Kick-off: small moving head light

Bar owners and mobile DJs want one small fitting that they can carry in and set up alone. It is a moving head light: a colour-mixed RGBW beam, white strobe flashes, and moving red and green laser dots. We plan 3,000 a year.

**Size and handling**
- At most 4.5 kg.
- Standing, at most 350 mm high at any tilt.
- The base, with handles and connectors, fits a 250 x 200 mm shelf. Moving parts stay inside a 400 mm circle.
- A hand pushing the moving part down or up with 100 N breaks nothing.

**Movement and light**
- Pan at least 450 degrees. Tilt at least 170 degrees, spread evenly about a level beam.
- Aim in steps of 1 degree or finer, found by itself at power-up and held while powered.
- Beam between 10 and 20 degrees wide, without coloured edges.
- Full light all evening in a 25 °C room. It may dim itself in warmer air, up to 40 °C.

**Connections and use**
- 100 to 240 V through an IEC C14 inlet, at most 100 W.
- DMX512 in and out on three-pin XLR. It also runs without a desk, automatically or to sound, and is set on the fitting itself.
- It stands, or hangs upside down from our existing bracket: two M6 screws, 84 mm apart, into the underside. A safety wire must catch it after a 300 mm drop.
- Lasers to IEC 60825-1. They stay dark until the venue releases them.
- Indoors, IP20.

**Shop**
We are a stage-lighting maker with our own machining, sheet-metal work, painting and assembly. Outside firms do die casting, stamping, moulding, extrusion, plating, glass, optics, rubber and circuit boards.

## Design

**What has to move, and how far**

The beam must cover 450 degrees of pan and 170 of tilt. A fixed lamp with a moving mirror is lighter to drive, but it can't send light back through its own lamp body, so the whole head moves. A yoke pans on the base and the head tilts in it. One arm would do for the weight. With two, the tilt drive goes through one arm and the head's wires through the other, and neither has to make room for the other.

The lasers need a straight bench for two modules, a mirror, gratings and a driver board. That is 172 mm long and doesn't fit in a head full of LED optics. I put it in its own box on the head, 62 wide, 52 high and 280 long. Laid along the beam, the box would reach √(140² + 96²) = 170 mm from the tilt axis. The axis is 207 mm up, so it would stand 377 mm high, over the limit. Laid along the tilt axis, its furthest edge is 101 mm from the axis: 308 mm high at the worst tilt. It then sweeps a circle of 2 x √(140² + 101.4²) = 346 mm. Its underside is 44 mm from the axis, which clears the arms' round tops of 36.5 radius. The head's centre hangs 16 mm below the axis to balance the box.

**More than a turn, with wires**

Twelve cores go up to the yoke and head. A slip ring would turn for ever, but it puts brushes in the data line and in about 1.6 A of head current, for travel nobody asked for. The cores run loose through a 15 mm bore in the pan shaft and twist there.

They need a hard stop, and a lug on a fixed post stops short of 360 degrees. So a loose ring with a finger lies under the pan wheel. The wheel's lug runs free for 314 degrees, then carries the finger through another 226 to a post. Together that is 540, a range common on lighting desks.

Each axis finds home with a magnet in its wheel and a Hall sensor. On pan the magnet passes at mid-travel. The next pass would be 360 degrees away, beyond the stop at 270, so the mark is unique.

**Drives and bearings**

A common 42 mm stepper moves 1.8 degrees a step, too coarse when coupled directly. A 16-tooth pinion and a 64-tooth wheel on a 3 mm pitch belt give 0.45 degrees and 0.28 x 4 = 1.12 N m of holding torque. I estimate the head's imbalance at 0.19 N m. The motors slide 3 mm in slots to tension the belts.

The worst rocking load is 100 N on a corner of the laser box with the head tilted against its stop, 171 mm from the pan axis: 100 x 0.171 = 17 N m at the pan shaft. Two 20 x 32 x 7 bearings with centres 12 mm apart see 17 / 0.012 = 1.4 kN each, about 60 % of their static rating. They share one bore in an aluminium sleeve that is 1 mm deeper than the stack. A wave washer in that gap holds the outer rings down with an estimated 67 N, against about 22 N hanging on them overhead. A harder pull lifts the yoke by up to 0.5 mm, until the washer is flat.

**Light and heat**

Separate red, green, blue and white LEDs would need 24 lenses. At 32 mm pitch that is 24 x 32² = 24,600 mm², twice the head's 112 x 110 face. Six four-colour emitters under six lenses fit in two rows of three, and each colour starts close to the lens's own axis. Lenslets in the lens faces mix what is left. Two rows of white LEDs in white troughs make the strobes.

The heat sink is also the head's frame. It is a 91 mm length of finned aluminium extrusion, with side walls that take the tilt stubs and ribs that take the boards and the laser box. The LED board is 1 mm FR4 with filled vias on a 0.3 mm insulating pad. An aluminium-core board would run cooler, and is the first change if the test runs hot. A 40 mm fan draws air in at the back.

**Lasers that stay dark**

The modules give 30 mW green and 100 mW red, so each is Class 3B. A key switch and a remote interlock lie in series in their 5 V supply. Either cuts them off, whatever the processors do. A dichroic mirror puts both beams on one line, so one turning and one fixed grating serve both.

The standard also asks Class 3B for a shutter and for a warning that the lasers are on. The shutter is an aluminium plate on a thumb screw beside the window. Turned shut, its 16 mm wide end covers the 12 mm opening with 2 mm to spare all round. It has no stop and is set by eye: 2 mm at 17 mm from the screw lets it stand about 6 degrees off either way. Two white lamps flank the display. They lie across the 5 V after the key switch and interlock, so they light whenever the modules have power, and one still warns if the other fails.

**Pieces and processes at 3,000 a year**

Moulds pay at this number; progressive dies don't.
- **Covers, base shell, panel, head case and bezel:** flame-retardant ABS, mostly 2 to 2.5 mm thick, with draft and cored bosses. The shell is split in two, because its 45 mm roof opening has to close round the shaft under a wider yoke. The handles are part of it.
- **Belt wheels and stop ring:** moulded in glass-filled nylon, with the teeth along the pull.
- **Chassis, bridge, yoke beam and uprights:** 2 mm steel, laser cut and folded, with clinched nuts.
- **Laser box and its shutter:** 1 mm aluminium sheet.
- **Shaft, sleeve, housings and stubs:** turned, with the bearing seats cut in one chucking.
- **Clamps and brackets:** sawn from extrusion.

I buy the motors, belts, bearings, fans, a 24 V 65 W supply, the fused inlet, connectors, emitters and laser parts.

The hanging screws go into steel rivet nuts in the chassis floor. The safety wire gets a forged M6 eye in the steel rear wall, not a plastic handle.

**Order of assembly**

The chassis gets its fittings and supply, then the bridge with the complete pan drive, then the yoke beam. The head is built on its heat sink, laser box included, and hung between the uprights. These are screwed into the beam with the corner screws tightened last, so the head lines up its own bearings. Outside the laser box, wires are threaded and plugged in with every cover off. Then come the front panel, the shell halves from each side, the head case from behind, and the yoke's covers.

**Check against the brief**

- Mass: met, 3.8 kg. That leaves 0.7 kg for the steel angle.
- Height: met, 308 mm at the worst tilt.
- Shelf: met, 220 mm across the handles and 179 mm from panel to safety eye.
- Circle: met, 346 mm.
- Pan and tilt: met, 540 and 190 degrees.
- Aim: step met, 0.45 degrees; homing to be tested. It is held by motor current only, so the head sinks when switched off. A knocked head would stay off aim until reset, so the control program has to home it again as soon as a magnet passes at the wrong step count, or fails to pass at the right one. Until then it is off aim.
- Beam: estimated at 16 degrees; width and colour edges to be tested.
- Full light at 25 °C: to be tested, with little margin. I estimate 57 °C at the sink and 3.1 W x 8.4 K/W = 26 K above it, so 83 °C under an emitter against my limit of 85. In warmer air a thermistor has to dim the light.
- Mains: met. The supply gives 65 W, which is 81 W at the inlet even at 80 % efficiency.
- DMX and settings: provided, with a display and four buttons. Sound mode is to be tested. A closed panel would muffle the microphone, so it has a 2 mm hole in front of it.
- Bracket: met, two M6 threads 84 mm apart.
- Safety wire: missed. The drop releases 37 N x 0.3 m = 11 J. If everything gives 9 mm, the peak is about 2.5 kN. The wire pulls 16 mm off the wall, so the wall will bend. A steel angle behind the eye has to tie the wall to the floor. It takes away some of the 9 mm, so its thickness and the eye's M6 shank are to be worked out for a higher peak before the drop test.
- 100 N by hand: to be tested. The bearings pass by the sum above, but I haven't worked out the bridge and chassis, nor the tilt wheel's lug, nor the four M3 screws and risers under the laser box. Those sums have to be done before release. With the head pushed against its stop, the lug takes 10 N m / 27.5 mm = 360 N. Standing free, the light tips at about 37 x 60 / 111 = 20 N down on the same corner of the laser box, and at 37 x 60 / 231 = 10 N up under it. Wherever hands can reach it, two screws in its M6 threads have to hold it to what it stands on, and the manual has to say so. The brief has it simply stand, so this stays open until you decide whether it may be screwed down.
- Lasers: the release, shutter and warning lamps are provided. The warning and aperture labels that the standard asks for aren't in the model yet. The finished light's class has to be measured. The modules have to be weaker if a dot exceeds the eye's exposure limit where guests stand.
- IP20: to be tested with the probe.

Other trade-offs: running gaps are small. The yoke clears the base by 3 mm. Inside the drives, the pan pinion runs 1.5 mm under the roof and the tilt wheel 1.1 mm over a screw head. The laser mirror has no pitch screw, so its pitch is set while the glue cures. The arm covers' screws need an angle driver.

The steel angle and the laser labels aren't yet in the model that follows. You shouldn't release the light without them.

design.py (build123d, millimetres) builds the pieces and their assembly, and ends with product, the parts list, where each made piece names the folder of its shop programs. Part 1 of 3:

FILE: design.py
"""RGBW moving head light with two strobe strips and a laser bar."""
from functools import cache
from math import asin, atan, cos, degrees, pi, radians, sin, tan

from build123d import *


def grid(dx, dy, x=0, y=0):
    """Corners of a dx by dy rectangle about x, y; two points if one side is 0."""
    return sorted({(x + i * dx / 2, y + j * dy / 2) for i in (-1, 1) for j in (-1, 1)})


def polar(radius, *angles):
    return [(radius * cos(radians(a)), radius * sin(radians(a))) for a in angles]


PAN, TILT = 5.5, 2
PAN_TRAVEL, TILT_TRAVEL = 540, 190
DRAFT, SHUT_OFF = 1, 3  # on moulded walls; where a mould's steel shuts on steel
SLOPE = tan(radians(DRAFT))
M3, M4, M3_CLEAR, M4_CLEAR, PILOT = 3, 4, 3.4, 4.5, 2.3  # tapped holes, clearance holes, pilot for 2.9 tapping screws
THICK, PLATE, PCB = 2, 4, 1.6  # steel sheet, aluminium plate and laminate
CLINCH, TIE_HOLES, THREAD_L = 4.2, grid(7, 0), 8  # holes for an M3 clinch nut and for a cable tie; depth of a blind thread
FLIP = Rot(0, 180, 0)

# Base: z from its lower edge
BASE_W, BASE_D, BASE_H, BASE_WALL, BASE_CORNER = 221, 150, 58, 2.5, 10
SHOULDER_Z, SHOULDER_ANGLE = 51, 40
ROOF = [(84.5, BASE_H), (97, 44), (113, 33.5)]  # upper edge of a handle
ARCH = [(88, 0), (104, 19), (113, 23)]  # its lower edge
SIDE_X, BOW_R, FLUTES = 86, 106.7, grid(193, 107)
COLLAR_R, COLLAR_H = 36.5, 2  # step over the pan wheel
SEAM_SCREWS, LAPS, LAP = grid(0, 126, 6), grid(0, 120), (22, 13)  # where the halves overlap
PROPS = grid(0, 72, -19) + grid(0, 44, 46)  # under the roof
FOOT_D, FOOT_H, FEET = 18, 6, grid(132, 104)
CHASSIS_W, FLANGE_L, FLANGE_H, EAR_W, SIDE_SCREWS = 168.2, 108, 14, 16, grid(50, 0, 0, 9)
SUPPLY, SUPPLY_AT, SUPPLY_HOLES, PILLAR_H = (50.8, 76.2, 24), Pos(-55.5, -2), grid(44.45, 69.85), 16  # 2 x 3 inch open frame
FILM, FILM_Z = (80, 30, 0.5), 25  # insulation between the supply and the bridge
BASE_FAN, EARTH_AT, HANGERS, FLOOR_TIES = Pos(32, 49) * FLIP, (-52, 58), grid(0, 84), [Pos(-5, -29), Pos(12, -29)]
FAN, FAN_T, FAN_SCREWS = 40, 10, [(16, 16), (-16, -16)]  # 40 mm fan, holes on a 32 square
GRILLE_RINGS, GRILLE_SLOT, GRILLE_SPOKE = (7, 12, 17), 3, 2

# Front panel and rear wall: y up, z out of the face
PANEL_W, PANEL_LIP, PANEL_SCREWS = 156, 7, grid(140, 32, 0, 25.5)
PANEL_BACK = [(-PANEL_LIP, BASE_H - BASE_WALL), (-BASE_WALL, SHOULDER_Z - 1), (-BASE_WALL, THICK + 0.2), (-PANEL_LIP, THICK)]  # z, y; its lips meet roof and floor
WELL_D, WELL_DEPTH = 9, 6  # round the sunken screws
RECESS_W, RECESS_H, RECESS_Y, RECESS_DEPTH, RECESS_BLEND = 126, 45, 24, 4, 4
DISPLAY, DISPLAY_AT = (30, 14, 7.2), (0, 29)
BUTTONS, BUTTON_TRAVEL = [(9.5 * (k - 1.5), 12) for k in range(4)], 0.25
LAMPS, MIC_AT = grid(50, 0, *DISPLAY_AT), (40, 29)  # they warn that the lasers are on; the microphone's hole
CONTROL, CONTROL_Y, CONTROL_DEPTH = (116, 43), 26, 12.5
CONTROL_SCREWS = grid(52, 30)
CONTROL_PLUGS = {"supply": (51, 15), "fan": (37, 17), "head power": (5, 16), "head data": (-5, 15.5), "key": (-15, 15.5), "dmx": (36, -16),
                 "pan motor": (-51, 17), "tilt motor": (-35, 17), "pan sensor": (-50, -16), "tilt sensor": (-37, -16)}
REAR_Y, REAR_H, INLET_AT, SOCKETS = 74, 49, (30, 26), [(-6, 30), (-34, 30)]
KEY_AT, KEY_D, KEY_FLATS = (-58, 37), 12, 10.6  # 12 mm key switch with two flats, for the lasers
INTERLOCK_AT, JACK_D, EYE_AT = (-70, 25), 6, (-60, 13)  # 3.5 mm jack for their remote interlock; M6 eye bolt for a safety wire
REAR = Plane((0, REAR_Y, 0), (-1, 0, 0), (0, 1, 0))
INLET, INLET_SCREWS = (27.5, 31.5), grid(36, 0)  # IEC 60320 C14 with fuse drawer
SOCKET_D, SOCKET_SCREWS = 24, [(-9.5, 12), (9.5, -12)]  # three-pin XLR, D-size flange

# Belt drives: z from the plate that carries them, x toward the motor
PAN_CENTRES, TILT_CENTRES, TENSION = 52, 110, 3  # belts 234-3M and 345-3M
MOTOR, MOTOR_L, MOTOR_PILOT, MOTOR_SCREWS, ROTOR_D, ROTOR_FLAT = 42.3, 34, 22, grid(31, 31), 5, 2  # NEMA 17
WHEEL_TEETH, PINION_TEETH, BELT_PITCH, PITCH_LINE = 64, 16, 3, 0.38  # HTD 3M
WHEEL_D, PINION_D = (teeth * BELT_PITCH / pi - 2 * PITCH_LINE for teeth in (WHEEL_TEETH, PINION_TEETH))
REDUCTION = WHEEL_TEETH / PINION_TEETH
GROOVE_W, GROOVE_DEPTH, TIP_R, BELT_W, BELT_T, BELT_Z = 1.9, 1.2, 0.3, 6, 0.8, 7.25
RIM_Z, WEB_Z, WHEEL_TOP, RIM_R, RIM_WALL = 6, 12, 14.5, 27.5, 3
PINION_Z, HUB_D, HUB_H, PINION_H = 0.5, 18, 6.5, 13.5
LUG_ARC, POST_D, POST_R, FINGER_L, FINGER_W, FINGER_Z = 20, 7, 34, 37, 9.5, 2
LUG_TO_FINGER = LUG_ARC / 2 + degrees(asin((FINGER_W + RIM_WALL) / 2 / RIM_R))
RING_SWING = PAN_TRAVEL / 2 - 180 + LUG_TO_FINGER
PAN_POST = 180 - RING_SWING - degrees(asin((FINGER_W + POST_D) / 2 / POST_R))
TILT_POST = TILT_TRAVEL / 2 + LUG_ARC / 2 + 2 * degrees(asin((POST_D + RIM_WALL) / 4 / RIM_R))
PAN_POSTS, TILT_POSTS = polar(POST_R, PAN_POST, -PAN_POST), polar(RIM_R, TILT_POST, -TILT_POST)
HOME, MAGNET_D, SENSOR, HALL_Y, SENSOR_PLUG_Y = -39, 5, (7.5, 20), 14.6, 7
MAGNET_AT, SENSOR_AT = polar(25.3, HOME) + polar(46.5, HOME)

# Pan spindle
BRIDGE_Z, BRIDGE_X, BRIDGE_L, BRIDGE_W, BRIDGE_LIP, DECK_HOLE = 40, 27, 106, 82, 16, 27
BRIDGE_SCREWS, BONDING = grid(BRIDGE_L - 22, 59, BRIDGE_X), Pos(-10, BRIDGE_W / 2, -10.5) * Rot(-90, 0, -90)
PAN_BORE, PAN_OD, PAN_B, PAN_RING = 20, 32, 7, 23.8  # bearing 6804
TIGHT, HUB_TIGHT = 0.01, 0.08  # bearing journals, k5; the tilt wheel on its square
SLEEVE_D, SLEEVE_LIP, SLEEVE_BORE, SPACER_H, SLEEVE_SCREWS = 44, 2, 29, 5, polar(19, 45, 135, 225, 315)
STACK, INNER_BORE = 2 * PAN_B + SPACER_H, PAN_BORE + 0.3
WAVE_BORE, WAVE_D, WAVE_H = 26, 31, 1  # wave washer under the deck, as fitted: it keeps the outer rings and their spacer on the sleeve's lip
SLEEVE_DEPTH, PAN_SHOULDER = STACK + WAVE_H, -THICK - WAVE_H
SHAFT_FLANGE, SHAFT_TOP, SHAFT_NECK, SHAFT_BORE, SHAFT_TAIL = 42, 26, 22, 15, 3  # the bore passes the leads with their plugs on
WHEEL_SCREWS, YOKE_SCREWS = polar(17, 0, 90, 180, 270), polar(17, 45, 135, 225, 315)
PAN_CLIP, TILT_CLIP, CLIP_PLAY = (19, 1.2), (14.3, 1), 0.1  # DIN 471: groove diameter and thickness

# Yoke: z from its lower edge. Arms: y up from the tilt axis, z outward
YOKE_Z, AXIS_Z, ARM_Y = 63, 138, 62
ARM_R, ARM_DEPTH, ARM_FLAT, ARM_BEVEL, ARM_RIDGE, COVER_WALL = 36.5, 26, 28, 7.5, 1.5, 2
KNEE_Z, KNEE_IN, HEEL = 24.5, 9, (8, 4.5)
ARM_SCREWS, ARM_RESTS = grid(44, 0, 0, -78), grid(44, 0, 0, -110) + [(0, -43)]
BEAM_W, BEAM_H, BEAM_Z = 62, 43, BRIDGE_Z + SHAFT_TOP - YOKE_Z
BEAM_COVER_L, BEAM_COVER_H, END_LIP = 2 * ARM_Y - 0.8, 54, 1.5
CORNER_SCREWS, BEAM_COVER_SCREWS = grid(102, 23, 0, 26.5), grid(36, 0, 0, 27)
EARS_W, EAR_SCREWS = BEAM_W - 2 * THICK - 0.3, [(y - ARM_Y, z - AXIS_Z) for y, z in CORNER_SCREWS if y > 0]
ARM_TIE, BEAM_TIES = Pos(10, -60), [Pos(BEAM_W / 2, y, 17) * Rot(0, -90, 0) for y in (-30, 6)]
TILT_BORE, TILT_OD, TILT_B, TILT_RING = 15, 28, 7, 19.2  # bearing 6902
HOUSING_D, HOUSING_H, HOUSING_BORE, HOUSING_FLANGE, HOUSING_T = 33, 8.5, 24, 46, 2.5
HOUSING_SCREWS = polar(19.75, 90, 210, 330)
STUB_FLANGE, STUB_T, STUB_NECK, STUB_BORE, STUB_SQUARE, STUB_SCREWS = 35, 5, 18, 11, 12, grid(0, 27)
SPIGOT_D, SPIGOT_L, SPIGOT_PLAY = 13, 5, 0.03  # centres each stub in the heat sink

# Head: x along the tilt axis, y up, z along the light
HEAD_W, HEAD_H, HEAD_Y, HEAD_CORNER = 112, 110, -16, 3
RIM, BACK, WAIST, BAND, BACK_R = 32.5, -34.5, -30.5, 14.5, 6
BEZEL_T, BEZEL_BEVEL, FIELD = 5, 3, (102, 64)
BROW, BROW_Y = (HEAD_W - 5, 10), 31.5  # hollow behind the bezel's top edge
STRIP_T, UPPER_STRIP, LOWER_STRIP = 3, (20.5, 9), (-59, 16)  # centre and height
LENS_Y, LENS_PITCH, LENS_D, LENS_RIM, LENS_T = -17.5, 32, 27, 30, 1.5
LENS_FOOT, LENS_WELL, LENS_ROOF, LENS_DISH, LENS_SAG = 10, 8.4, 9.5, 3, 0.5
O_RING_BORE, O_RING_CORD, O_RING_SEAT = 27.5, 1.5, 1.2  # squeezed a fifth between the bezel and each lens's rim
LENSLET_R, LENSLET_DEPTH, LENSLET_PITCH, LENSLET_RINGS = 6, 0.5, 3.8, 4
LENSES = [(i * LENS_PITCH, LENS_Y + j * LENS_PITCH / 2) for j in (1, -1) for i in (-1, 0, 1)]
RIB_PITCH, RIB_T = 56, 7  # the sink's two screw ribs
BEZEL_SCREWS, HOLDER_SCREWS, LED_SCREWS = grid(LENS_PITCH, 56, 0, LENS_Y), grid(LENS_PITCH, 0, 0, LENS_Y), grid(RIB_PITCH, 56, 0, LENS_Y)
LED_Z, LED_BOARD, LED_T, LED_Y, LED_PLUG = 16, (96, 94), 1, -19, (-44, LENS_Y)
PAD_T, EMITTER = 0.3, (5, 5, 1)
SINK_Z = LED_Z - LED_T - PAD_T
HOLDER_T, HOLDER_WALL, TROUGH_L, TROUGH_FLOOR = 2.5, 1.5, 102, (90, 5)
SINK_W, SINK_L, SINK_BASE, SINK_EDGE, FIN_T, FIN_H, FIN_PITCH, RIB_H = 97, 91, 4, 6, 2, 18, 8, 20
SINK_END, SINK_BACK = Plane.ZX.offset(LENS_Y + SINK_L / 2), Plane.XY.offset(SINK_Z - SINK_BASE - RIB_H)
CASE_SCREWS, HEAD_FAN_T = grid(SINK_W - SINK_EDGE, 52, 0, -7), 20
STUB_NOTCH, RISER_NOTCH, TONGUE_L = STUB_FLANGE + 1, 8, 22
DRIVER, DRIVER_Y, DRIVER_TIE, STANDOFF = (84, 28), -52.5, (-34.5, 9.5), 3
DRIVER_SCREWS = grid(RIB_PITCH, 0, 0, DRIVER_Y)
DRIVER_PLUGS = {"power": (-37, -4), "data": (-22, 9.5), "leds": (0, 9.5), "bar": (35, 9.5), "fan": (37, 1)}

# Laser bar: x to the rear, y along it, z up from its underside
BAR_W, BAR_L, BAR_H, BAR_T, BAR_X, BAR_Z, BAR_FAN_Z = 62, 280, 52, 1, -1.5, 44, 23
LID_SCREWS = grid(48, BAR_L - 22)
LID_LIP, LID_FLANGE_H, LID_FLANGE_L = 16, 12, 258
BAR_VENTS = [(-24 + 3.5 * k, -43) for k in range(7)]
SADDLE, SADDLE_SCREWS, RISER_D, BAR_WIRES = (52, 74), grid(13, RIB_PITCH), 6, (17, RIB_PITCH / 2)
BAR_PIN, PIN_D, PIN_L, PIN_DEPTH = (0, -RIB_PITCH / 2), 3, 24, 6  # at one end only, so that saddle and tray can't go on turned round
*RISERS, SINK_PIN, CASE_WIRES = [(-BAR_X - x, -y) for x, y in SADDLE_SCREWS + [BAR_PIN, BAR_WIRES]]
BENCH, BENCH_Y, RAY_H = (56, 172), 10, 21
LASER_D, CLAMP_L, CLAMP_FOOT, CLAMP_SCREWS = 12, 20, 2.5, grid(0, 26)
MIRROR_X, WINDOW_D, ANGLE_T, ANGLE_FOOT, ANGLE_HOLE = -11, 12, 1.5, 15, 9
LASERS = [Pos(11, 0), Pos(MIRROR_X, -64) * Rot(0, 0, -90)]  # green and red
MIRROR, SPINNER = Pos(MIRROR_X, 0) * Rot(0, 0, 225), Pos(-18.5, 16)
SPINNER_SCREWS, GEARMOTOR_SCREWS, SPINDLE_D, SPINDLE_FLAT = grid(0, 8, ANGLE_HOLE), grid(9, 0), 3, 1  # N20 face and shaft
GRATING_Z, GRATING_BORE, COLLAR_D, COLLAR_L = 9, 6, 12, 5.5
SHUTTER_AT, SHUTTER_R, SHUTTER_W = (BAR_T + PLATE + RAY_H, -17), 17, 16  # z and y of its screw, level with the window
LASER_BOARD, LASER_BOARD_Y, LASER_BOARD_SCREWS = (44, 40), 72, [(-18, -16), (18, 16)]
LASER_PLUGS = {"head": (8, -15), "green": (16, -5), "red": (16, 4), "motor": (-16, -5), "fan": (-16, 4)}

UP, DOWN = (Align.CENTER, Align.CENTER, Align.MIN), (Align.CENTER, Align.CENTER, Align.MAX)
ABOVE = (Align.CENTER, Align.MIN)


# Features that several pieces share

def holes(plane, points, d, depth):
    """Holes in the part being built, to each side of the plane."""
    with Locations(plane), Locations(*points):
        Cylinder(d / 2, 2 * depth, mode=Mode.SUBTRACT)


def blind(plane, points, depth):
    """Blind M3 threads, drilled 2 deeper."""
    holes(plane, points, M3, depth)
    holes(plane, points, 2.5, depth + 2)


def channel(width, height, t, lip=0):
    """Section of a folded U that stands on y = 0, with lips turned in; inside radius t."""
    tall = height if lip else height + 2 * t
    with BuildSketch() as section:
        with Locations((0, tall / 2)):
            RectangleRounded(width, tall, 2 * t)
            RectangleRounded(width - 2 * t, tall - 2 * t, t, mode=Mode.SUBTRACT)
        with Locations((0, tall)):
            Rectangle(width - 2 * lip, 4 * t, mode=Mode.SUBTRACT)
    return section.sketch


@cache
def grille():
    """Three rings of six curved slots, for a 40 mm fan."""
    with BuildSketch() as slots:
        for r in GRILLE_RINGS:
            gap = degrees(asin((GRILLE_SPOKE + GRILLE_SLOT) / 2 / r))
            with BuildLine(mode=Mode.PRIVATE):
                arc = CenterArc((0, 0), r, gap, 60 - 2 * gap)
            with PolarLocations(0, 6):
                SlotArc(arc, GRILLE_SLOT)
    return slots.sketch


def turned(*profile):
    """A solid of revolution about z, through (diameter, z) corners."""
    with BuildPart() as part:
        with BuildSketch(Plane.XZ):
            Polygon(*[(d / 2, z) for d, z in profile], align=None)
        revolve(axis=Axis.Z)
    return part.part


def boss(height, bore=PILOT, d=6):
    """A cored, drafted boss with its tip on z = 0 and its root above."""
    return turned((bore, 0), (d, 0), (d + 2 * SLOPE * height, height), (bore, height))


def toothed(d, teeth):
    """HTD 3M grooves with rounded tips."""
    with BuildSketch() as section:
        Circle(d / 2)
        with PolarLocations(d / 2 - GROOVE_DEPTH + GROOVE_W / 2, teeth):
            Circle(GROOVE_W / 2, mode=Mode.SUBTRACT)
        fillet(vertices(), TIP_R)
    return section.sketch


def motor_slots():
    """The stepper slides along x to tension its belt."""
    with BuildSketch() as slots:
        SlotCenterToCenter(TENSION, MOTOR_PILOT + 0.5)
        with Locations(*MOTOR_SCREWS):
            SlotCenterToCenter(TENSION, M3_CLEAR)
    return slots.sketch


# Base

def shell_body(inset=0):
    """The outside of the base, or with an inset the room in it."""
    shoulder = SHOULDER_Z - 0.4 * inset
    with BuildPart() as body:
        with BuildSketch():
            Circle(BASE_W / 2 - inset)
            Rectangle(2 * BASE_W, BASE_D - 2 * inset, mode=Mode.INTERSECT)
            fillet([v for v in vertices() if abs(v.Y) > 1], BASE_CORNER - inset)
        extrude(amount=shoulder, taper=DRAFT)
        extrude(faces().sort_by(Axis.Z)[-1], BASE_H - inset - shoulder, taper=SHOULDER_ANGLE)
        with BuildSketch(Plane.XZ):
            with Locations((0, -1.3 * inset)):
                Polygon(*ROOF, (BASE_W, BASE_H + 5), (ROOF[0][0] - 4.5, BASE_H + 5), align=None)
            mirror(about=Plane.YZ)
        extrude(amount=BASE_D, both=True, mode=Mode.SUBTRACT)
        with Locations(Pos(Z=BASE_H - inset)):
            Cone(COLLAR_R - inset, COLLAR_R - inset - COLLAR_H, COLLAR_H, align=UP)
    return body.part


def finger_slots(grow=0):
    with BuildPart() as slots:
        with BuildSketch(Plane.XY.offset(BASE_H).reverse()):
            Circle(BOW_R + grow)
            Rectangle(2 * (SIDE_X - grow), 2 * BASE_W, mode=Mode.SUBTRACT)
            fillet([v for v in vertices() if abs(v.Y) > 1], 4 + grow)
        extrude(amount=BASE_H + 1, taper=DRAFT)
    return slots.part


def shell_room():
    with BuildPart() as room:
        with BuildSketch():
            Rectangle(2 * SIDE_X + 7, 2 * BASE_D)
        extrude(amount=BASE_H, taper=DRAFT)
        add(shell_body(BASE_WALL), mode=Mode.INTERSECT)
        add(finger_slots(BASE_WALL), mode=Mode.SUBTRACT)
    return room.part


def panel_openings(flare=0):
    with BuildPart() as openings:
        for turn, height in ((0, BASE_H + 1), (180, REAR_H)):
            with BuildSketch(Plane.XZ.rotated((0, 0, turn)).offset(BASE_D / 2 - PANEL_LIP - 0.2)):
                Trapezoid(PANEL_W + 1, height, 89.4, align=ABOVE)
            extrude(amount=BASE_D / 2, taper=-flare)
    return openings.part


@cache
def whole_shell():
    """It is made in two halves that slide off sideways under the yoke."""
    with BuildPart() as shell:
        add(shell_body())
        add(finger_slots(), mode=Mode.SUBTRACT)
        add(shell_room(), mode=Mode.SUBTRACT)
        with BuildSketch(Plane.XZ):
            Polygon(ARCH[0], (BASE_W, 0), *ARCH[:0:-1], align=None)
            mirror(about=Plane.YZ)
        extrude(amount=BASE_D, both=True, mode=Mode.SUBTRACT)
        with Locations(Pos(Z=34)), Locations(*FLUTES):  # nicks at the roots of the handles
            Cone(1, 1.6, 14, align=UP, mode=Mode.SUBTRACT)
        add(panel_openings(), mode=Mode.SUBTRACT)
        Hole(SHAFT_FLANGE / 2 + 1.5)
        holes(Plane.YZ, SIDE_SCREWS, M3_CLEAR, SIDE_X + 2)
        with Locations(Pos(Z=BRIDGE_Z + 0.2)), Locations(*PROPS):  # they bear on the bridge when the roof is pressed
            Cone(1.2, 1.5, BASE_H - BRIDGE_Z - 1, align=UP)
    return shell.part


def make_left_shell():
    with BuildPart() as half:
        add(whole_shell())
        split(bisect_by=Plane.YZ.offset(-0.1), keep=Keep.BOTTOM)
        with Locations(Pos(Z=BASE_H - BASE_WALL)):
            with Locations(*LAPS):
                Box(*LAP, COVER_WALL, align=DOWN)
            with Locations(*SEAM_SCREWS):
                Cone(3, 3.1, 7, align=DOWN)
        holes(Plane.XY, SEAM_SCREWS, PILOT, BASE_H)
    return half.part


def make_right_shell():
    with BuildPart() as half:
        add(whole_shell())
        split(bisect_by=Plane.YZ.offset(0.1))
        with Locations(Pos(Z=BASE_H)), Locations(*SEAM_SCREWS):
            CounterBoreHole(M3_CLEAR / 2, 3.25, 1, BASE_WALL)
    return half.part

def make_front_panel():
    floor = RECESS_DEPTH + BASE_WALL
    with BuildPart() as panel:
        with BuildSketch(Plane.XY.offset(-PANEL_LIP)):
            Trapezoid(PANEL_W + 0.6, BASE_H + 0.2, 89.4, align=ABOVE)
        extrude(amount=PANEL_LIP, taper=DRAFT)
        run = (BASE_H - SHOULDER_Z) * tan(radians(SHOULDER_ANGLE))
        with BuildSketch(Plane.ZY):
            Polygon((0, 0), (0, SHOULDER_Z), (-run, BASE_H), (-PANEL_LIP, BASE_H), *PANEL_BACK, (-PANEL_LIP, 0), align=None)
        extrude(amount=PANEL_W, both=True, mode=Mode.INTERSECT)
        with BuildSketch(Plane((0, RECESS_Y, -BASE_WALL), (1, 0, 0), (0, 0, -1))):
            SlotOverall(RECESS_W + 2, RECESS_H + 2)
        extrude(amount=RECESS_DEPTH, taper=30)
        with Locations((0, CONTROL_Y, -CONTROL_DEPTH)), GridLocations(CONTROL[0] - 3, CONTROL[1] - 3, 2, 2):  # rests under the board's plugs
            Cone(0.9, 1.1, CONTROL_DEPTH - BASE_WALL, align=UP)
        with BuildSketch(Plane((0, RECESS_Y, 0), (1, 0, 0), (0, 0, -1))):
            SlotOverall(RECESS_W, RECESS_H)
        extrude(amount=RECESS_DEPTH, taper=32, mode=Mode.SUBTRACT)
        rims = edges(Select.LAST).group_by(Axis.Z)
        fillet(rims[0], RECESS_BLEND)
        fillet(rims[-1], RECESS_BLEND / 4)
        with Locations(Pos(Z=-WELL_DEPTH - BASE_WALL)), Locations(*PANEL_SCREWS):
            add(boss(WELL_DEPTH, M3_CLEAR, WELL_D + 3))
        with Locations(*PANEL_SCREWS):
            Cone(WELL_D / 2 - 0.3, WELL_D / 2, WELL_DEPTH, align=DOWN, mode=Mode.SUBTRACT)
        with Locations((0, CONTROL_Y, -CONTROL_DEPTH)), Locations(*CONTROL_SCREWS):
            add(boss(CONTROL_DEPTH - floor))
            Cylinder(PILOT / 2, CONTROL_DEPTH - floor + 1, align=UP, mode=Mode.SUBTRACT)
        with BuildSketch():
            with Locations(DISPLAY_AT):
                Rectangle(DISPLAY[0] + 0.6, DISPLAY[1] + 0.6)
            with Locations(*BUTTONS):
                Circle(2.2)
            with Locations(*LAMPS):
                Circle(2.7)
            with Locations(MIC_AT):
                Circle(1)
        extrude(amount=-floor, mode=Mode.SUBTRACT)
    return panel.part


def make_chassis():
    """Floor and rear wall in one, with two flanges for the shell and two ears for the front panel."""
    front, between_ears = WELL_DEPTH + BASE_WALL - BASE_D / 2, 2 * PANEL_SCREWS[-1][0] - EAR_W
    with BuildPart() as chassis:
        with BuildSketch(Plane.YZ), Locations(((front + REAR_Y) / 2, 0)):
            add(channel(REAR_Y - front, REAR_H - 0.5, THICK))
        extrude(amount=PANEL_W / 2 - 0.5, both=True)
        with Locations((0, front)):
            Box(between_ears, 6 * THICK, 2 * BASE_H, mode=Mode.SUBTRACT)
        with BuildSketch(Pos(0, front + 0.5)):
            RectangleRounded(between_ears - 4, 10, 1, align=ABOVE)
        with BuildSketch():  # lobes that close the shell's corners
            Circle(BASE_W / 2 - BASE_WALL - 0.8)
            Rectangle(2 * ARCH[0][0], 2 * (REAR_Y - 2 * THICK), mode=Mode.INTERSECT)
            Rectangle(BASE_W, FLANGE_L + 2 * THICK, mode=Mode.SUBTRACT)
            with Locations((0, front + 3 * THICK)):
                Rectangle(PANEL_W + 2 * THICK, 10, align=(Align.CENTER, Align.MAX), mode=Mode.SUBTRACT)
        extrude(amount=THICK)
        with BuildSketch(Plane.XZ):
            add(channel(CHASSIS_W, FLANGE_H, THICK))
        extrude(amount=FLANGE_L / 2, both=True)
        with BuildSketch(BASE_FAN):
            add(grille())
        with BuildSketch(REAR):
            with Locations(INLET_AT):
                RectangleRounded(*INLET, 1)
                with Locations(*INLET_SCREWS):
                    Circle(M3_CLEAR / 2)
            with Locations(*SOCKETS):
                Circle(SOCKET_D / 2)
                with Locations(*SOCKET_SCREWS):
                    Circle(M3_CLEAR / 2)
            with Locations((64, 26)), GridLocations(5, 10, 5, 4):  # air outlets behind the supply
                SlotOverall(8, 2.5, rotation=90)
        extrude(amount=-THICK, mode=Mode.SUBTRACT)
        with BuildSketch(REAR), Locations(KEY_AT):
            Circle(KEY_D / 2 + 0.15)
            Rectangle(KEY_FLATS + 0.3, 2 * KEY_D, mode=Mode.INTERSECT)
        extrude(amount=-THICK, mode=Mode.SUBTRACT)
        holes(REAR, [INTERLOCK_AT], JACK_D + 0.3, THICK)
        holes(REAR, [EYE_AT], 6.6, THICK)
        holes(Plane.XZ.offset(-front), PANEL_SCREWS, CLINCH, THICK)
        holes(Plane.YZ, SIDE_SCREWS, CLINCH, BASE_W)
        holes(Plane.XY, FEET, CLINCH, THICK)
        holes(Plane.XY, BRIDGE_SCREWS, M3_CLEAR, THICK)
        holes(SUPPLY_AT, SUPPLY_HOLES, M3_CLEAR, THICK)
        holes(BASE_FAN, FAN_SCREWS, M3_CLEAR, THICK)
        holes(Plane.XY, [EARTH_AT], M4, THICK)  # the earth stud's thread and seat are kept free of paint
        holes(Plane.XY, HANGERS, 9, THICK)
        for tie in FLOOR_TIES:
            holes(tie, TIE_HOLES, M3_CLEAR, THICK)
    return chassis.part


def make_insulator():
    """Self-adhesive film on the bridge's leg, beside the supply."""
    with BuildPart() as film:
        with BuildSketch():
            RectangleRounded(*FILM[:2], 2)
        extrude(amount=FILM[2])
    return film.part


def board(size, screws, y=0, thickness=PCB):
    with BuildPart() as laminate:
        with BuildSketch():
            with Locations((0, y)):
                RectangleRounded(*size, 2)
            with Locations(*screws):
                Circle(1.6, mode=Mode.SUBTRACT)
        extrude(amount=thickness)
    return laminate.part


def make_control_board():
    return board(CONTROL, CONTROL_SCREWS)


# Pan drive

def make_bridge():
    height = BRIDGE_Z - THICK
    with BuildPart() as bridge:
        with BuildSketch(Plane((BRIDGE_X, 0, 0), (1, 0, 0), (0, 1, 0))):
            add(channel(BRIDGE_L, height, THICK, BRIDGE_LIP))
        extrude(amount=BRIDGE_W / 2 - 5, both=True)
        with BuildSketch(Plane.YZ), Locations((0, -height)):  # arches for the motor, wires and air
            RectangleRounded(MOTOR + 4, 36, 4)
        extrude(amount=BRIDGE_L, both=True, mode=Mode.SUBTRACT)
        with BuildSketch(Plane((BRIDGE_X, 0, 0), (0, 1, 0), (-1, 0, 0))):  # flanges that stiffen the deck
            add(channel(BRIDGE_W, BRIDGE_LIP, THICK))
        extrude(amount=BRIDGE_L / 2 - 5, both=True)
        with BuildSketch():
            Circle(DECK_HOLE / 2)
            with Locations((PAN_CENTRES, 0)):
                add(motor_slots())
        extrude(amount=-THICK, mode=Mode.SUBTRACT)
        holes(Plane.XY, SLEEVE_SCREWS, M3_CLEAR, THICK)
        holes(Plane.XY, PAN_POSTS, M4, THICK)
        holes(Plane.XY, [SENSOR_AT], CLINCH, THICK)
        holes(Plane.XY.offset(-height), BRIDGE_SCREWS, CLINCH, THICK)
        holes(BONDING, [(0, 0)], M4_CLEAR, THICK)
    return bridge.part


def make_sleeve():
    end = -SLEEVE_DEPTH - SLEEVE_LIP
    with BuildPart() as sleeve:
        add(turned((SLEEVE_BORE, end), (SLEEVE_D, end), (SLEEVE_D, 0), (PAN_OD, 0), (PAN_OD, -SLEEVE_DEPTH), (SLEEVE_BORE, -SLEEVE_DEPTH)))
        blind(Plane.XY, SLEEVE_SCREWS, THREAD_L)
    return sleeve.part


def make_bearing_spacer():
    with BuildPart() as spacer:
        Cylinder(PAN_OD / 2 - 0.1, SPACER_H, align=UP)
        Hole(SLEEVE_BORE / 2)
    return spacer.part


def make_inner_spacer():
    """Backs the upper bearing's inner ring, so that the shaft is pressed in without load on the balls."""
    with BuildPart() as spacer:
        Cylinder(PAN_RING / 2, SPACER_H, align=UP)
        Hole(INNER_BORE / 2)
    return spacer.part


def journal(d, circlip, shoulder, length):
    """Profile of a bearing journal with a circlip groove, from its free end up to its shoulder."""
    clip, d, groove, slot = shoulder - length, d + TIGHT, circlip[0], circlip[1] + CLIP_PLAY
    return [(d, clip - SHAFT_TAIL), (d, clip - slot), (groove, clip - slot), (groove, clip), (d, clip), (d, shoulder)]


def make_pan_shaft():
    with BuildPart() as shaft:
        add(turned((SHAFT_BORE, PAN_SHOULDER - STACK - SHAFT_TAIL), *journal(PAN_BORE, PAN_CLIP, PAN_SHOULDER, STACK), (SHAFT_NECK, PAN_SHOULDER),
                   (SHAFT_NECK, WHEEL_TOP), (SHAFT_FLANGE, WHEEL_TOP), (SHAFT_FLANGE, SHAFT_TOP), (SHAFT_BORE, SHAFT_TOP)))
        holes(Plane.XY, YOKE_SCREWS, M4, SHAFT_TOP)
        holes(Plane.XY, WHEEL_SCREWS, M3, SHAFT_TOP)
    return shaft.part


@cache
def wheel():
    """A dished belt wheel with one flange, a stop lug and a pocket for the home magnet."""
    inside, depth = RIM_R - RIM_WALL / 2 - 0.1, WEB_Z - RIM_Z
    with BuildPart() as hollow:  # the magnet's boss is left standing in it
        Cone(inside, inside - SLOPE * depth, depth, align=UP)
        with Locations(MAGNET_AT):
            add(boss(depth, 0, MAGNET_D + 3), mode=Mode.SUBTRACT)
            Cylinder(MAGNET_D / 2 + 0.1, depth, align=UP)
    with BuildPart() as dish:
        with BuildSketch(Plane.XY.offset(RIM_Z)):
            add(toothed(WHEEL_D, WHEEL_TEETH))
        extrude(amount=WHEEL_TOP - RIM_Z)
        with Locations(Pos(Z=WHEEL_TOP)):
            Cylinder(WHEEL_D / 2 + 1.5, 1, align=DOWN)
        with Locations(Pos(Z=RIM_Z)):
            add(hollow.part, mode=Mode.SUBTRACT)
        with BuildSketch(Plane.XY.offset(RIM_Z).reverse()):
            with BuildLine(mode=Mode.PRIVATE):
                arc = CenterArc((0, 0), RIM_R, -LUG_ARC / 2, LUG_ARC)
            SlotArc(arc, RIM_WALL - 0.1)
        extrude(amount=RIM_Z - FINGER_Z, taper=DRAFT)
    return dish.part


def make_pan_wheel():
    with BuildPart() as part:
        add(wheel())
        with Locations(Pos(Z=RIM_Z - 0.5)):  # the hub keeps the stop ring down
            add(boss(WEB_Z - RIM_Z + 0.5, SHAFT_NECK, SHAFT_NECK + 5))
        Cone(SHAFT_NECK / 2 + 0.3, SHAFT_NECK / 2 + 0.1, WHEEL_TOP, align=UP, mode=Mode.SUBTRACT)
        holes(Plane.XY, WHEEL_SCREWS, M3_CLEAR, WHEEL_TOP)
    return part.part


def make_stop_ring():
    """Lost motion: the wheel's lug picks up the finger and carries it to a post."""
    bore, top = SHAFT_NECK + 0.5, RIM_Z - 1
    with BuildPart() as ring:
        with BuildSketch(Plane.XY.offset(FINGER_Z)):
            Circle(PAN_OD / 2)
            RectangleRounded(FINGER_L, FINGER_W, 1, align=(Align.MIN, Align.CENTER), rotation=180)
            fillet([v for v in vertices() if -PAN_OD / 2 < v.X < 0], 3)
            Circle(bore / 2, mode=Mode.SUBTRACT)
        extrude(amount=top - FINGER_Z)
        add(boss(FINGER_Z, DECK_HOLE, PAN_OD - 0.5))
    return ring.part


def make_pinion():
    with BuildPart() as pinion:
        with BuildSketch():
            add(toothed(PINION_D, PINION_TEETH))
        extrude(amount=PINION_H)
        Cylinder(HUB_D / 2, HUB_H, align=UP)
        Hole(ROTOR_D / 2)
        holes(Plane.YZ.offset(HUB_D / 2), [(0, HUB_H / 2)], M3, HUB_D / 2)
    return pinion.part


def make_sensor_board():
    return board(SENSOR, [(0, 0)], SENSOR[1] / 2 - 3.5)


# Yoke

def make_yoke_beam():
    with BuildPart() as beam:
        with BuildSketch(Plane.XZ), Locations((0, BEAM_Z)):
            add(channel(BEAM_W, BEAM_H, THICK))
        extrude(amount=ARM_Y - 3, both=True)
        fillet(edges().filter_by(Axis.X).group_by(Axis.Z)[-1], 2)
        Hole(SHAFT_BORE / 2 + 0.3)
        holes(Plane.XY, YOKE_SCREWS, M4_CLEAR, BEAM_H)
        holes(Plane.YZ, CORNER_SCREWS, M3_CLEAR, BEAM_W)
        holes(Plane.YZ, BEAM_COVER_SCREWS, CLINCH, BEAM_W)
        for tie in BEAM_TIES:
            holes(tie, TIE_HOLES, M3_CLEAR, THICK)
    return beam.part


def make_upright():
    radius = ARM_R - COVER_WALL - 0.4
    foot, knee = BEAM_Z + 2 * THICK - AXIS_Z, BEAM_Z + BEAM_H - AXIS_Z
    drive = Plane.XY.rotated((0, 0, -90))
    with BuildPart() as upright:
        with BuildSketch():
            Circle(radius)
            with Locations((0, knee + 3)):
                Rectangle(2 * radius, -knee - 3, align=ABOVE)
            with Locations((0, knee)):
                Rectangle(EARS_W - 5 * THICK, 3, align=ABOVE)
        extrude(amount=THICK)
        with BuildSketch(Plane((0, foot, THICK), (1, 0, 0), (0, 1, 0))):  # ears that sit in the beam
            add(channel(EARS_W, 19, THICK))
        extrude(amount=knee - foot)
        with BuildSketch(drive):
            Circle(HOUSING_BORE / 2)
            with Locations((TILT_CENTRES, 0)):
                add(motor_slots())
        extrude(amount=THICK, mode=Mode.SUBTRACT)
        holes(drive, TILT_POSTS, M4, THICK)
        holes(drive, [SENSOR_AT], CLINCH, THICK)
        holes(Plane.XY, HOUSING_SCREWS, CLINCH, THICK)
        holes(Plane.XY, ARM_SCREWS, 3.9, THICK)
        holes(Plane.ZY, EAR_SCREWS, CLINCH, BEAM_W)
        holes(ARM_TIE, TIE_HOLES, M3_CLEAR, THICK)
    return upright.part


def arm_body(inset=0):
    """Round-topped and bevelled, with a ridge down its face and a knee that leans in."""
    knee, bottom, depth = KNEE_Z - AXIS_Z, inset - AXIS_Z, ARM_DEPTH - inset
    side = ARM_DEPTH - ARM_BEVEL - inset / 2
    bevel = 54
    with BuildPart() as body:
        with BuildSketch(Pos(0, -AXIS_Z / 2)):
            SlotCenterToCenter(AXIS_Z, 2 * (ARM_R - inset), rotation=90)
        extrude(amount=side, taper=DRAFT)
        extrude(faces().sort_by(Axis.Z)[-1], depth - side + 1, taper=bevel)
        with BuildSketch(Plane.XZ):
            Polygon((0, depth), (2 * ARM_FLAT, depth - 2 * ARM_RIDGE), (0, 2 * depth), (-2 * ARM_FLAT, depth - 2 * ARM_RIDGE), align=None)
        extrude(amount=2 * AXIS_Z, both=True, mode=Mode.SUBTRACT)
        split(bisect_by=Plane.ZX.offset(knee))
        lean = Vector(0, -KNEE_Z, -KNEE_IN)
        extrude(faces().sort_by(Axis.Y)[0], lean.length + 1, dir=lean.normalized())
        with BuildSketch():
            x, (dx, dy) = ARM_R - HEEL[0] - inset / 4, HEEL
            Polygon((-x, bottom), (x, bottom), (x + 9 * dx, bottom + 9 * dy), (0, 2 * AXIS_Z), (-x - 9 * dx, bottom + 9 * dy), align=None)
        extrude(amount=2 * depth, taper=DRAFT, mode=Mode.INTERSECT)
    return body.part


def make_arm_cover():
    with BuildPart() as cover:
        with Locations(Pos(Z=THICK)):
            with Locations(*ARM_SCREWS):  # bosses for 3.5 tapping screws
                add(turned((2.8, 0), (7, 0), (7.5, ARM_DEPTH), (2.3, ARM_DEPTH)))
            with Locations(*ARM_RESTS):
                Cone(1.2, 1.6, ARM_DEPTH, align=UP)
        add(arm_body(COVER_WALL / 2), mode=Mode.INTERSECT)
        add(arm_body() - arm_body(COVER_WALL))
    return cover.part


def beam_body(inset=0, length=BEAM_COVER_L, taper=DRAFT):
    """Half of the beam's cover: x along the beam, y up, z outward."""
    with BuildPart() as body:
        with BuildSketch(Pos(0, BEAM_COVER_H / 2)):
            Rectangle(length, BEAM_COVER_H - 2 * inset)
        extrude(amount=ARM_R - inset, taper=taper)
        chamfer(edges().group_by(Axis.Z)[-1].filter_by(Axis.X), 6 - 0.6 * inset)
    return body.part


def beam_room():
    """Open at both ends, between low lips whose edges lean as the mould shuts there."""
    return beam_body(COVER_WALL, BEAM_COVER_L - 2 * END_LIP) + beam_body(COVER_WALL, 2 * BEAM_COVER_L, SHUT_OFF)


def make_beam_cover():
    with BuildPart() as cover:
        add(beam_body())
        add(beam_room(), mode=Mode.SUBTRACT)
        with Locations(Pos(Z=BEAM_W / 2)), Locations(*BEAM_COVER_SCREWS):  # sunken screws
            add(boss(ARM_R - COVER_WALL - BEAM_W / 2, M3_CLEAR, 10))
            with Locations(Pos(Z=COVER_WALL)):
                Cone(3.2, 3.5, 5, align=UP, mode=Mode.SUBTRACT)
        holes(Plane.XZ, [(0, -1)], SHAFT_FLANGE + 3, BEAM_Z)
    return cover.part


def make_tilt_housing():
    with BuildPart() as housing:
        add(turned((TILT_OD, 0), (HOUSING_FLANGE, 0), (HOUSING_FLANGE, HOUSING_T), (HOUSING_D, HOUSING_T), (HOUSING_D, HOUSING_H),
                   (HOUSING_BORE, HOUSING_H), (HOUSING_BORE, TILT_B), (TILT_OD, TILT_B)))
        holes(Plane.XY, HOUSING_SCREWS, M3_CLEAR, HOUSING_T)
    return housing.part


STUB_SEAT = SINK_W / 2 - ARM_Y - THICK  # stubs: z from the upright's outer face
STUB_END, STUB_TIP = STUB_SEAT - SPIGOT_L, TILT_B + 0.3 + SHAFT_TAIL
STUB_ROOT = [(SPIGOT_D - SPIGOT_PLAY, STUB_END), (SPIGOT_D - SPIGOT_PLAY, STUB_SEAT), (STUB_FLANGE, STUB_SEAT), (STUB_FLANGE, STUB_SEAT + STUB_T),
             (STUB_NECK, STUB_SEAT + STUB_T), (STUB_NECK, 0)]


def make_wire_stub():
    with BuildPart() as stub:
        tip = [(d, -z) for d, z in reversed(journal(TILT_BORE, TILT_CLIP, 0, STUB_TIP - SHAFT_TAIL))]
        add(turned((STUB_BORE, STUB_END), *STUB_ROOT, *tip, (STUB_BORE, STUB_TIP)))
        holes(Plane.XY, STUB_SCREWS, M4_CLEAR, -STUB_SEAT)
    return stub.part


def make_drive_stub():
    end = WHEEL_TOP - 0.3
    with BuildPart() as stub:
        add(turned((0, STUB_END), *STUB_ROOT, (TILT_BORE + TIGHT, 0), (TILT_BORE + TIGHT, end), (0, end)))
        with Locations(Pos(Z=TILT_B - 0.3)), PolarLocations(STUB_SQUARE / 2 + 2, 4):
            Box(4, TILT_BORE, end, align=UP, mode=Mode.SUBTRACT)
        holes(Plane.XY, STUB_SCREWS, M4_CLEAR, -STUB_SEAT)
        holes(Plane.XY.offset(end), [(0, 0)], M4, 9)
        holes(Plane.XY.offset(end), [(0, 0)], 3.3, 12)
    return stub.part


def make_tilt_wheel():
    """Its screw draws it onto the stub's square, where it has no play."""
    with BuildPart() as part:
        add(wheel())
        with Locations(Pos(Z=TILT_B)):
            add(boss(WEB_Z - TILT_B, M4, TILT_RING - 0.2))
        with BuildSketch():
            Circle((TILT_BORE - HUB_TIGHT) / 2)
            Rectangle(STUB_SQUARE - HUB_TIGHT, STUB_SQUARE - HUB_TIGHT, mode=Mode.INTERSECT)
        extrude(amount=WHEEL_TOP, mode=Mode.SUBTRACT)
        chamfer(edges(Select.LAST).group_by(Axis.Z)[0], 0.4)
    return part.part

# Head

def case_body(inset=0):
    """A deep tray whose back steps in between a top and a bottom band."""
    with BuildPart() as body:
        with BuildSketch(Plane((0, HEAD_Y, RIM), (1, 0, 0), (0, 0, -1))):
            Rectangle(HEAD_W - 2 * inset, HEAD_H - 2 * inset)
        extrude(amount=RIM - BACK - inset, taper=DRAFT)
        fillet(edges().group_by(Axis.Z)[0].filter_by(Axis.X), BACK_R - inset)
        fillet([e for e in edges() if abs(e.center().X) > 1 and e.center().Z < RIM - 1], HEAD_CORNER - inset)
        with BuildSketch(Plane.YZ), Locations((HEAD_Y, BACK + inset)):
            Trapezoid(HEAD_H - 2 * BAND + 1.5 * inset, WAIST - BACK, 75, align=ABOVE)
        extrude(amount=HEAD_W, both=True, mode=Mode.SUBTRACT)
    return body.part


def notch(width, length):
    """Round-ended, with sides that lean as the mould shuts there."""
    with BuildSketch() as slot:
        Circle(width / 2)
        mouth = width / 2 / cos(radians(SHUT_OFF)) + length * tan(radians(SHUT_OFF))
        Polygon(*polar(width / 2, 180 + SHUT_OFF, -SHUT_OFF), (mouth, length), (-mouth, length), align=None)
    return slot.sketch


def case_notches():
    """Open to the rim, so that the case draws off backward past stubs, risers and lead while the head hangs in the yoke."""
    with BuildPart() as notches:
        with BuildSketch(Plane.YZ):
            add(notch(STUB_NOTCH, 2 * RIM))
        extrude(amount=HEAD_W, both=True)
        with BuildSketch(Plane.XZ.offset(-SINK_END.origin.Y)), Locations(*grid(RIB_PITCH, 0, 0, CASE_WIRES[0])):
            add(notch(RISER_NOTCH, 2 * RIM))
        extrude(amount=-HEAD_H)
    return notches.part


def make_head_case():
    leg = SINK_BACK.origin.Z - WAIST
    with BuildPart() as case:
        add(case_body())
        add(case_body(COVER_WALL), mode=Mode.SUBTRACT)
        add(case_notches(), mode=Mode.SUBTRACT)
        with Locations(SINK_BACK), Locations(*CASE_SCREWS), Locations(FLIP):  # hollow legs, screwed to the sink
            add(boss(leg, M3_CLEAR, 9.5))
            with Locations(Pos(Z=COVER_WALL)):
                Cone(3.25, 3.25 + SLOPE * leg, leg, align=UP, mode=Mode.SUBTRACT)
        with BuildSketch():  # air inlet and outlets
            with Locations((0, LENS_Y)):
                add(grille())
            with Locations((0, HEAD_Y)), GridLocations(6, 67, 13, 2):
                SlotOverall(9, 3, rotation=90)
        extrude(amount=BACK, mode=Mode.SUBTRACT)
        holes(Pos(0, LENS_Y), FAN_SCREWS, M4_CLEAR, -BACK)
    return case.part


def make_bezel():
    with BuildPart() as tongues:  # they close the case's notches
        with BuildSketch(Plane.XY.reverse()), GridLocations(HEAD_W - COVER_WALL, 0, 2, 1):
            Rectangle(COVER_WALL, 2 * STUB_NOTCH)
        extrude(amount=TONGUE_L, taper=DRAFT)
        with BuildSketch(Plane.YZ), Locations((0, -RIM)):
            add(notch(STUB_NOTCH - 0.6, 2 * RIM))
            Circle(STUB_NOTCH / 2, mode=Mode.SUBTRACT)
        extrude(amount=HEAD_W, both=True, mode=Mode.INTERSECT)
    with BuildPart() as bezel:
        with BuildSketch(Pos(0, HEAD_Y)):
            RectangleRounded(HEAD_W, HEAD_H, HEAD_CORNER + 0.5)
        extrude(amount=BEZEL_T - BEZEL_BEVEL, taper=DRAFT)
        extrude(faces().sort_by(Axis.Z)[-1], BEZEL_BEVEL, taper=42)
        with BuildSketch(Pos(0, LENS_Y, BEZEL_T / 2)):  # sunken lens field
            RectangleRounded(*FIELD, 4)
        extrude(amount=BEZEL_T, mode=Mode.SUBTRACT)
        with BuildSketch(Pos(0, BROW_Y)):
            RectangleRounded(*BROW, 2)
        extrude(amount=BEZEL_T / 2, taper=10, mode=Mode.SUBTRACT)
        for y, height in (UPPER_STRIP, LOWER_STRIP):
            with BuildSketch(Pos(0, y, BEZEL_T - STRIP_T)):
                Rectangle(2 * HEAD_W, height + 0.3)
            with BuildSketch(Pos(0, y)):
                Rectangle(TROUGH_L, height - 3)
            extrude(amount=STRIP_T, taper=-DRAFT, mode=Mode.SUBTRACT)
        add(tongues.part)
        holes(Plane.XY, LENSES, LENS_D + 0.5, BEZEL_T)
        holes(Plane.XY, LENSES, O_RING_BORE + 2 * O_RING_CORD, O_RING_SEAT)
        holes(Plane.XY, BEZEL_SCREWS, M3_CLEAR, BEZEL_T)
    return bezel.part


def diffuser(height):
    with BuildPart() as strip:
        Box(HEAD_W - 0.5, height, STRIP_T, align=DOWN)
    return strip.part


def make_upper_diffuser():
    return diffuser(UPPER_STRIP[1])


def make_lower_diffuser():
    return diffuser(LOWER_STRIP[1])


def make_lens():
    """A collimator over one four-colour emitter: its flank reflects the wide rays forward, and lenslets in its face mix the colours."""
    foot, dish = LED_Z + 0.3 - RIM, degrees(atan(2 * LENS_DISH / (LENS_D - LENS_FOOT)))
    with BuildPart() as lens:
        with BuildSketch(Plane.XZ):
            with BuildLine():
                front = Polyline((0, foot + LENS_ROOF - LENS_SAG), (0, -LENS_DISH), (LENS_FOOT / 2, -LENS_DISH), (LENS_D / 2, 0),
                                 (LENS_RIM / 2, 0), (LENS_RIM / 2, -LENS_T), (LENS_D / 2, -LENS_T))
                well = Polyline((LENS_FOOT / 2, foot), (LENS_WELL / 2, foot), (LENS_WELL / 2 - 0.3, foot + LENS_ROOF))
                SagittaArc(front @ 1, well @ 0, LENS_SAG)
                TangentArc(front @ 0, well @ 1, tangent=(1, 0))
            make_face()
        revolve(axis=Axis.Z)
        for ring in range(LENSLET_RINGS):
            r = ring * LENSLET_PITCH
            lean = dish * (r > LENS_FOOT / 2)
            spot = Pos(r, 0, (r - LENS_FOOT / 2) * tan(radians(lean)) - LENS_DISH) * Rot(Y=-lean) * Pos(Z=LENSLET_R - LENSLET_DEPTH)
            with PolarLocations(0, 6 * ring or 1), Locations(spot):
                Sphere(LENSLET_R, rotation=(0, -90, 0), mode=Mode.SUBTRACT)
        split(bisect_by=Plane.YZ.offset(LENS_RIM / 2 - 0.4), keep=Keep.BOTTOM)  # a flat for the gate
    return lens.part


def reflectors(wall=0):
    """The strobes' two troughs, from the LED board forward; with a wall, their outsides."""
    depth = RIM - LED_Z
    with BuildPart() as hollows:
        for y, height in (UPPER_STRIP, LOWER_STRIP):
            with BuildSketch(Pos(0, y)):
                Rectangle(*(side + 2 * wall for side in TROUGH_FLOOR))
            with BuildSketch(Pos(0, y, depth)):
                Rectangle(TROUGH_L + 2 * wall, height - 3 + 2 * wall)
            loft(ruled=True)
    return hollows.part


def make_lens_holder():
    depth = RIM - LED_Z
    with BuildPart() as holder:
        with BuildSketch(Pos(0, LED_Y - 2, depth)):
            RectangleRounded(TROUGH_L + 2 * HOLDER_WALL + 1, LED_BOARD[1], 1)
        extrude(amount=-HOLDER_T)
        add(reflectors(HOLDER_WALL))
        add(reflectors(), mode=Mode.SUBTRACT)
        holes(Plane.XY.offset(depth), LENSES, LENS_RIM + 0.3, LENS_T)
        holes(Plane.XY.offset(depth), LENSES, LENS_D + 0.5, HOLDER_T)
        with Locations(*HOLDER_SCREWS):  # hollow legs, screwed through the board into the sink
            add(boss(depth, M3_CLEAR, 9.5))
            with Locations(Pos(Z=2)):
                Cone(3.25, 3.25 + SLOPE * depth, depth, align=UP, mode=Mode.SUBTRACT)
        with Locations(Pos(Z=depth - 8)), Locations(*BEZEL_SCREWS):
            add(boss(8))
        holes(Plane.XY.offset(depth), BEZEL_SCREWS, PILOT, 8)
    return holder.part


def make_led_board():
    return board(LED_BOARD, HOLDER_SCREWS + LED_SCREWS, LED_Y, LED_T)


def make_thermal_pad():
    """Carries the heat of the board's vias into the sink, and insulates them from it."""
    with BuildPart() as pad:
        with BuildSketch(Pos(0, LED_Y)):
            RectangleRounded(*LED_BOARD, 2)
        extrude(amount=PAD_T)
        holes(Plane.XY, HOLDER_SCREWS + LED_SCREWS, M3_CLEAR, PAD_T)
    return pad.part


def sink_section():
    with BuildSketch() as section:
        Rectangle(SINK_W, SINK_BASE, align=ABOVE)
        for pitch, count, width, height in ((FIN_PITCH, 6, FIN_T, FIN_H), (RIB_PITCH, 2, RIB_T, RIB_H), (SINK_W - SINK_EDGE, 2, SINK_EDGE, RIB_H)):
            with GridLocations(pitch, 0, count, 1):
                Rectangle(width, SINK_BASE + height, align=ABOVE)
        fillet(vertices(), 0.6)
    return section.sketch


def make_heat_sink():
    with BuildPart() as sink:
        with BuildSketch(Plane((0, LENS_Y, SINK_Z), (1, 0, 0), (0, 1, 0))):
            add(sink_section())
        extrude(amount=SINK_L / 2, both=True)
        holes(Plane.XY, HOLDER_SCREWS, M3, LED_Z)
        blind(Plane.XY.offset(SINK_Z), LED_SCREWS, THREAD_L)
        blind(SINK_END, RISERS, 10)
        holes(SINK_END, [SINK_PIN], PIN_D, PIN_DEPTH)
        blind(SINK_BACK, CASE_SCREWS + DRIVER_SCREWS, THREAD_L)
        for side in (1, -1):
            holes(Plane.ZY.offset(side * SINK_W / 2), STUB_SCREWS, M4, SINK_EDGE)
            holes(Plane.ZY.offset(side * SINK_W / 2), [(0, 0)], SPIGOT_D, SINK_EDGE)
    return sink.part


def make_driver_board():
    return board(DRIVER, grid(RIB_PITCH, 0) + [(DRIVER_TIE[0] + x, DRIVER_TIE[1]) for x, _ in TIE_HOLES])


# Laser bar

def make_saddle():
    """It lies either way up on four risers, which pass through the case and stand on the heat sink."""
    with BuildPart() as saddle:
        with BuildSketch():
            RectangleRounded(*SADDLE, 5)
        extrude(amount=PLATE)
        holes(Plane.XY, SADDLE_SCREWS + [BAR_PIN], M3_CLEAR, PLATE)
        holes(Plane.XY, grid(2 * BAR_WIRES[0], 0, 0, BAR_WIRES[1]), STUB_BORE + 1, PLATE)
    return saddle.part


def make_bar_tray():
    with BuildPart() as tray:
        with BuildSketch(Plane.XZ):
            add(channel(BAR_W, BAR_H, BAR_T))
        extrude(amount=BAR_L / 2, both=True)
        fillet(edges().filter_by(Axis.X).group_by(Axis.Z)[-1], 2 * BAR_T)
        with BuildSketch(), Locations(*BAR_VENTS):
            SlotOverall(12, 2, rotation=90)
        extrude(amount=BAR_T, mode=Mode.SUBTRACT)
        holes(Plane.XY, LID_SCREWS + SADDLE_SCREWS + [BAR_PIN], M3_CLEAR, BAR_T)
        holes(Plane.XY, [BAR_WIRES], STUB_BORE + 1, BAR_T)
        holes(Plane.YZ.offset(-BAR_W / 2), [(0, BAR_T + PLATE + RAY_H)], WINDOW_D, BAR_T)
        holes(Plane.ZY.offset(BAR_W / 2), [SHUTTER_AT], CLINCH, BAR_T)
    return tray.part


def make_shutter():
    """It turns on its thumb screw to cover the lasers' window."""
    with BuildPart() as shutter:
        with BuildSketch(Pos(SHUTTER_R / 2, 0)):
            SlotCenterToCenter(SHUTTER_R, SHUTTER_W)
        extrude(amount=BAR_T)
        Hole(M3_CLEAR / 2)
    return shutter.part


def make_bar_lid():
    width = BAR_W - 2 * BAR_T - 0.8
    with BuildPart() as lid:
        with BuildSketch(Plane((0, 0, BAR_H), (0, 1, 0), (-1, 0, 0))):
            add(channel(BAR_L, BAR_H - BAR_T, BAR_T, LID_LIP))
        extrude(amount=width / 2, both=True)
        with GridLocations(width, 0, 2, 1):  # reliefs for the tray's bends and for its own side flanges
            Box(2 * BAR_T, BAR_L, 7 * BAR_T, mode=Mode.SUBTRACT)
            with Locations(Pos(Z=BAR_H)):
                Box(6 * BAR_T, LID_FLANGE_L + 3, 4 * BAR_T, mode=Mode.SUBTRACT)
        with BuildSketch(Plane((0, 0, BAR_H), (1, 0, 0), (0, 1, 0))):
            add(channel(width, LID_FLANGE_H, BAR_T))
        extrude(amount=LID_FLANGE_L / 2, both=True)
        chamfer(edges(Select.LAST).filter_by(Axis.X).group_by(Axis.Z)[0], LID_FLANGE_H - 3)
        with BuildSketch(Plane.XZ), Locations((0, BAR_FAN_Z)):  # the far grille is an air inlet
            add(grille())
        extrude(amount=BAR_L, both=True, mode=Mode.SUBTRACT)
        holes(Plane.XZ.offset(BAR_L / 2) * Pos(0, BAR_FAN_Z), FAN_SCREWS, M3_CLEAR, BAR_T)
        holes(Plane.XY, LID_SCREWS, CLINCH, 2 * BAR_T)
    return lid.part


def make_laser_plate():
    with BuildPart() as plate:
        with BuildSketch():
            with Locations((0, BENCH_Y)):
                Rectangle(*BENCH)
            with Locations((-BENCH[0] / 2, BAR_VENTS[0][1])):  # keeps the vents free
                Rectangle(BENCH[0], 16, mode=Mode.SUBTRACT)
            fillet(vertices(), 2)
        extrude(amount=PLATE)
        holes(Plane.XY, SADDLE_SCREWS + [BAR_PIN], M3_CLEAR, PLATE)
        holes(Plane.XY, [BAR_WIRES], STUB_BORE, PLATE)
        for place, points in ((LASERS[0], CLAMP_SCREWS), (LASERS[1], CLAMP_SCREWS), (MIRROR, [(ANGLE_HOLE, 0)]),
                              (SPINNER, SPINNER_SCREWS), (Pos(0, LASER_BOARD_Y), LASER_BOARD_SCREWS)):
            holes(place, points, M3, PLATE)
    return plate.part
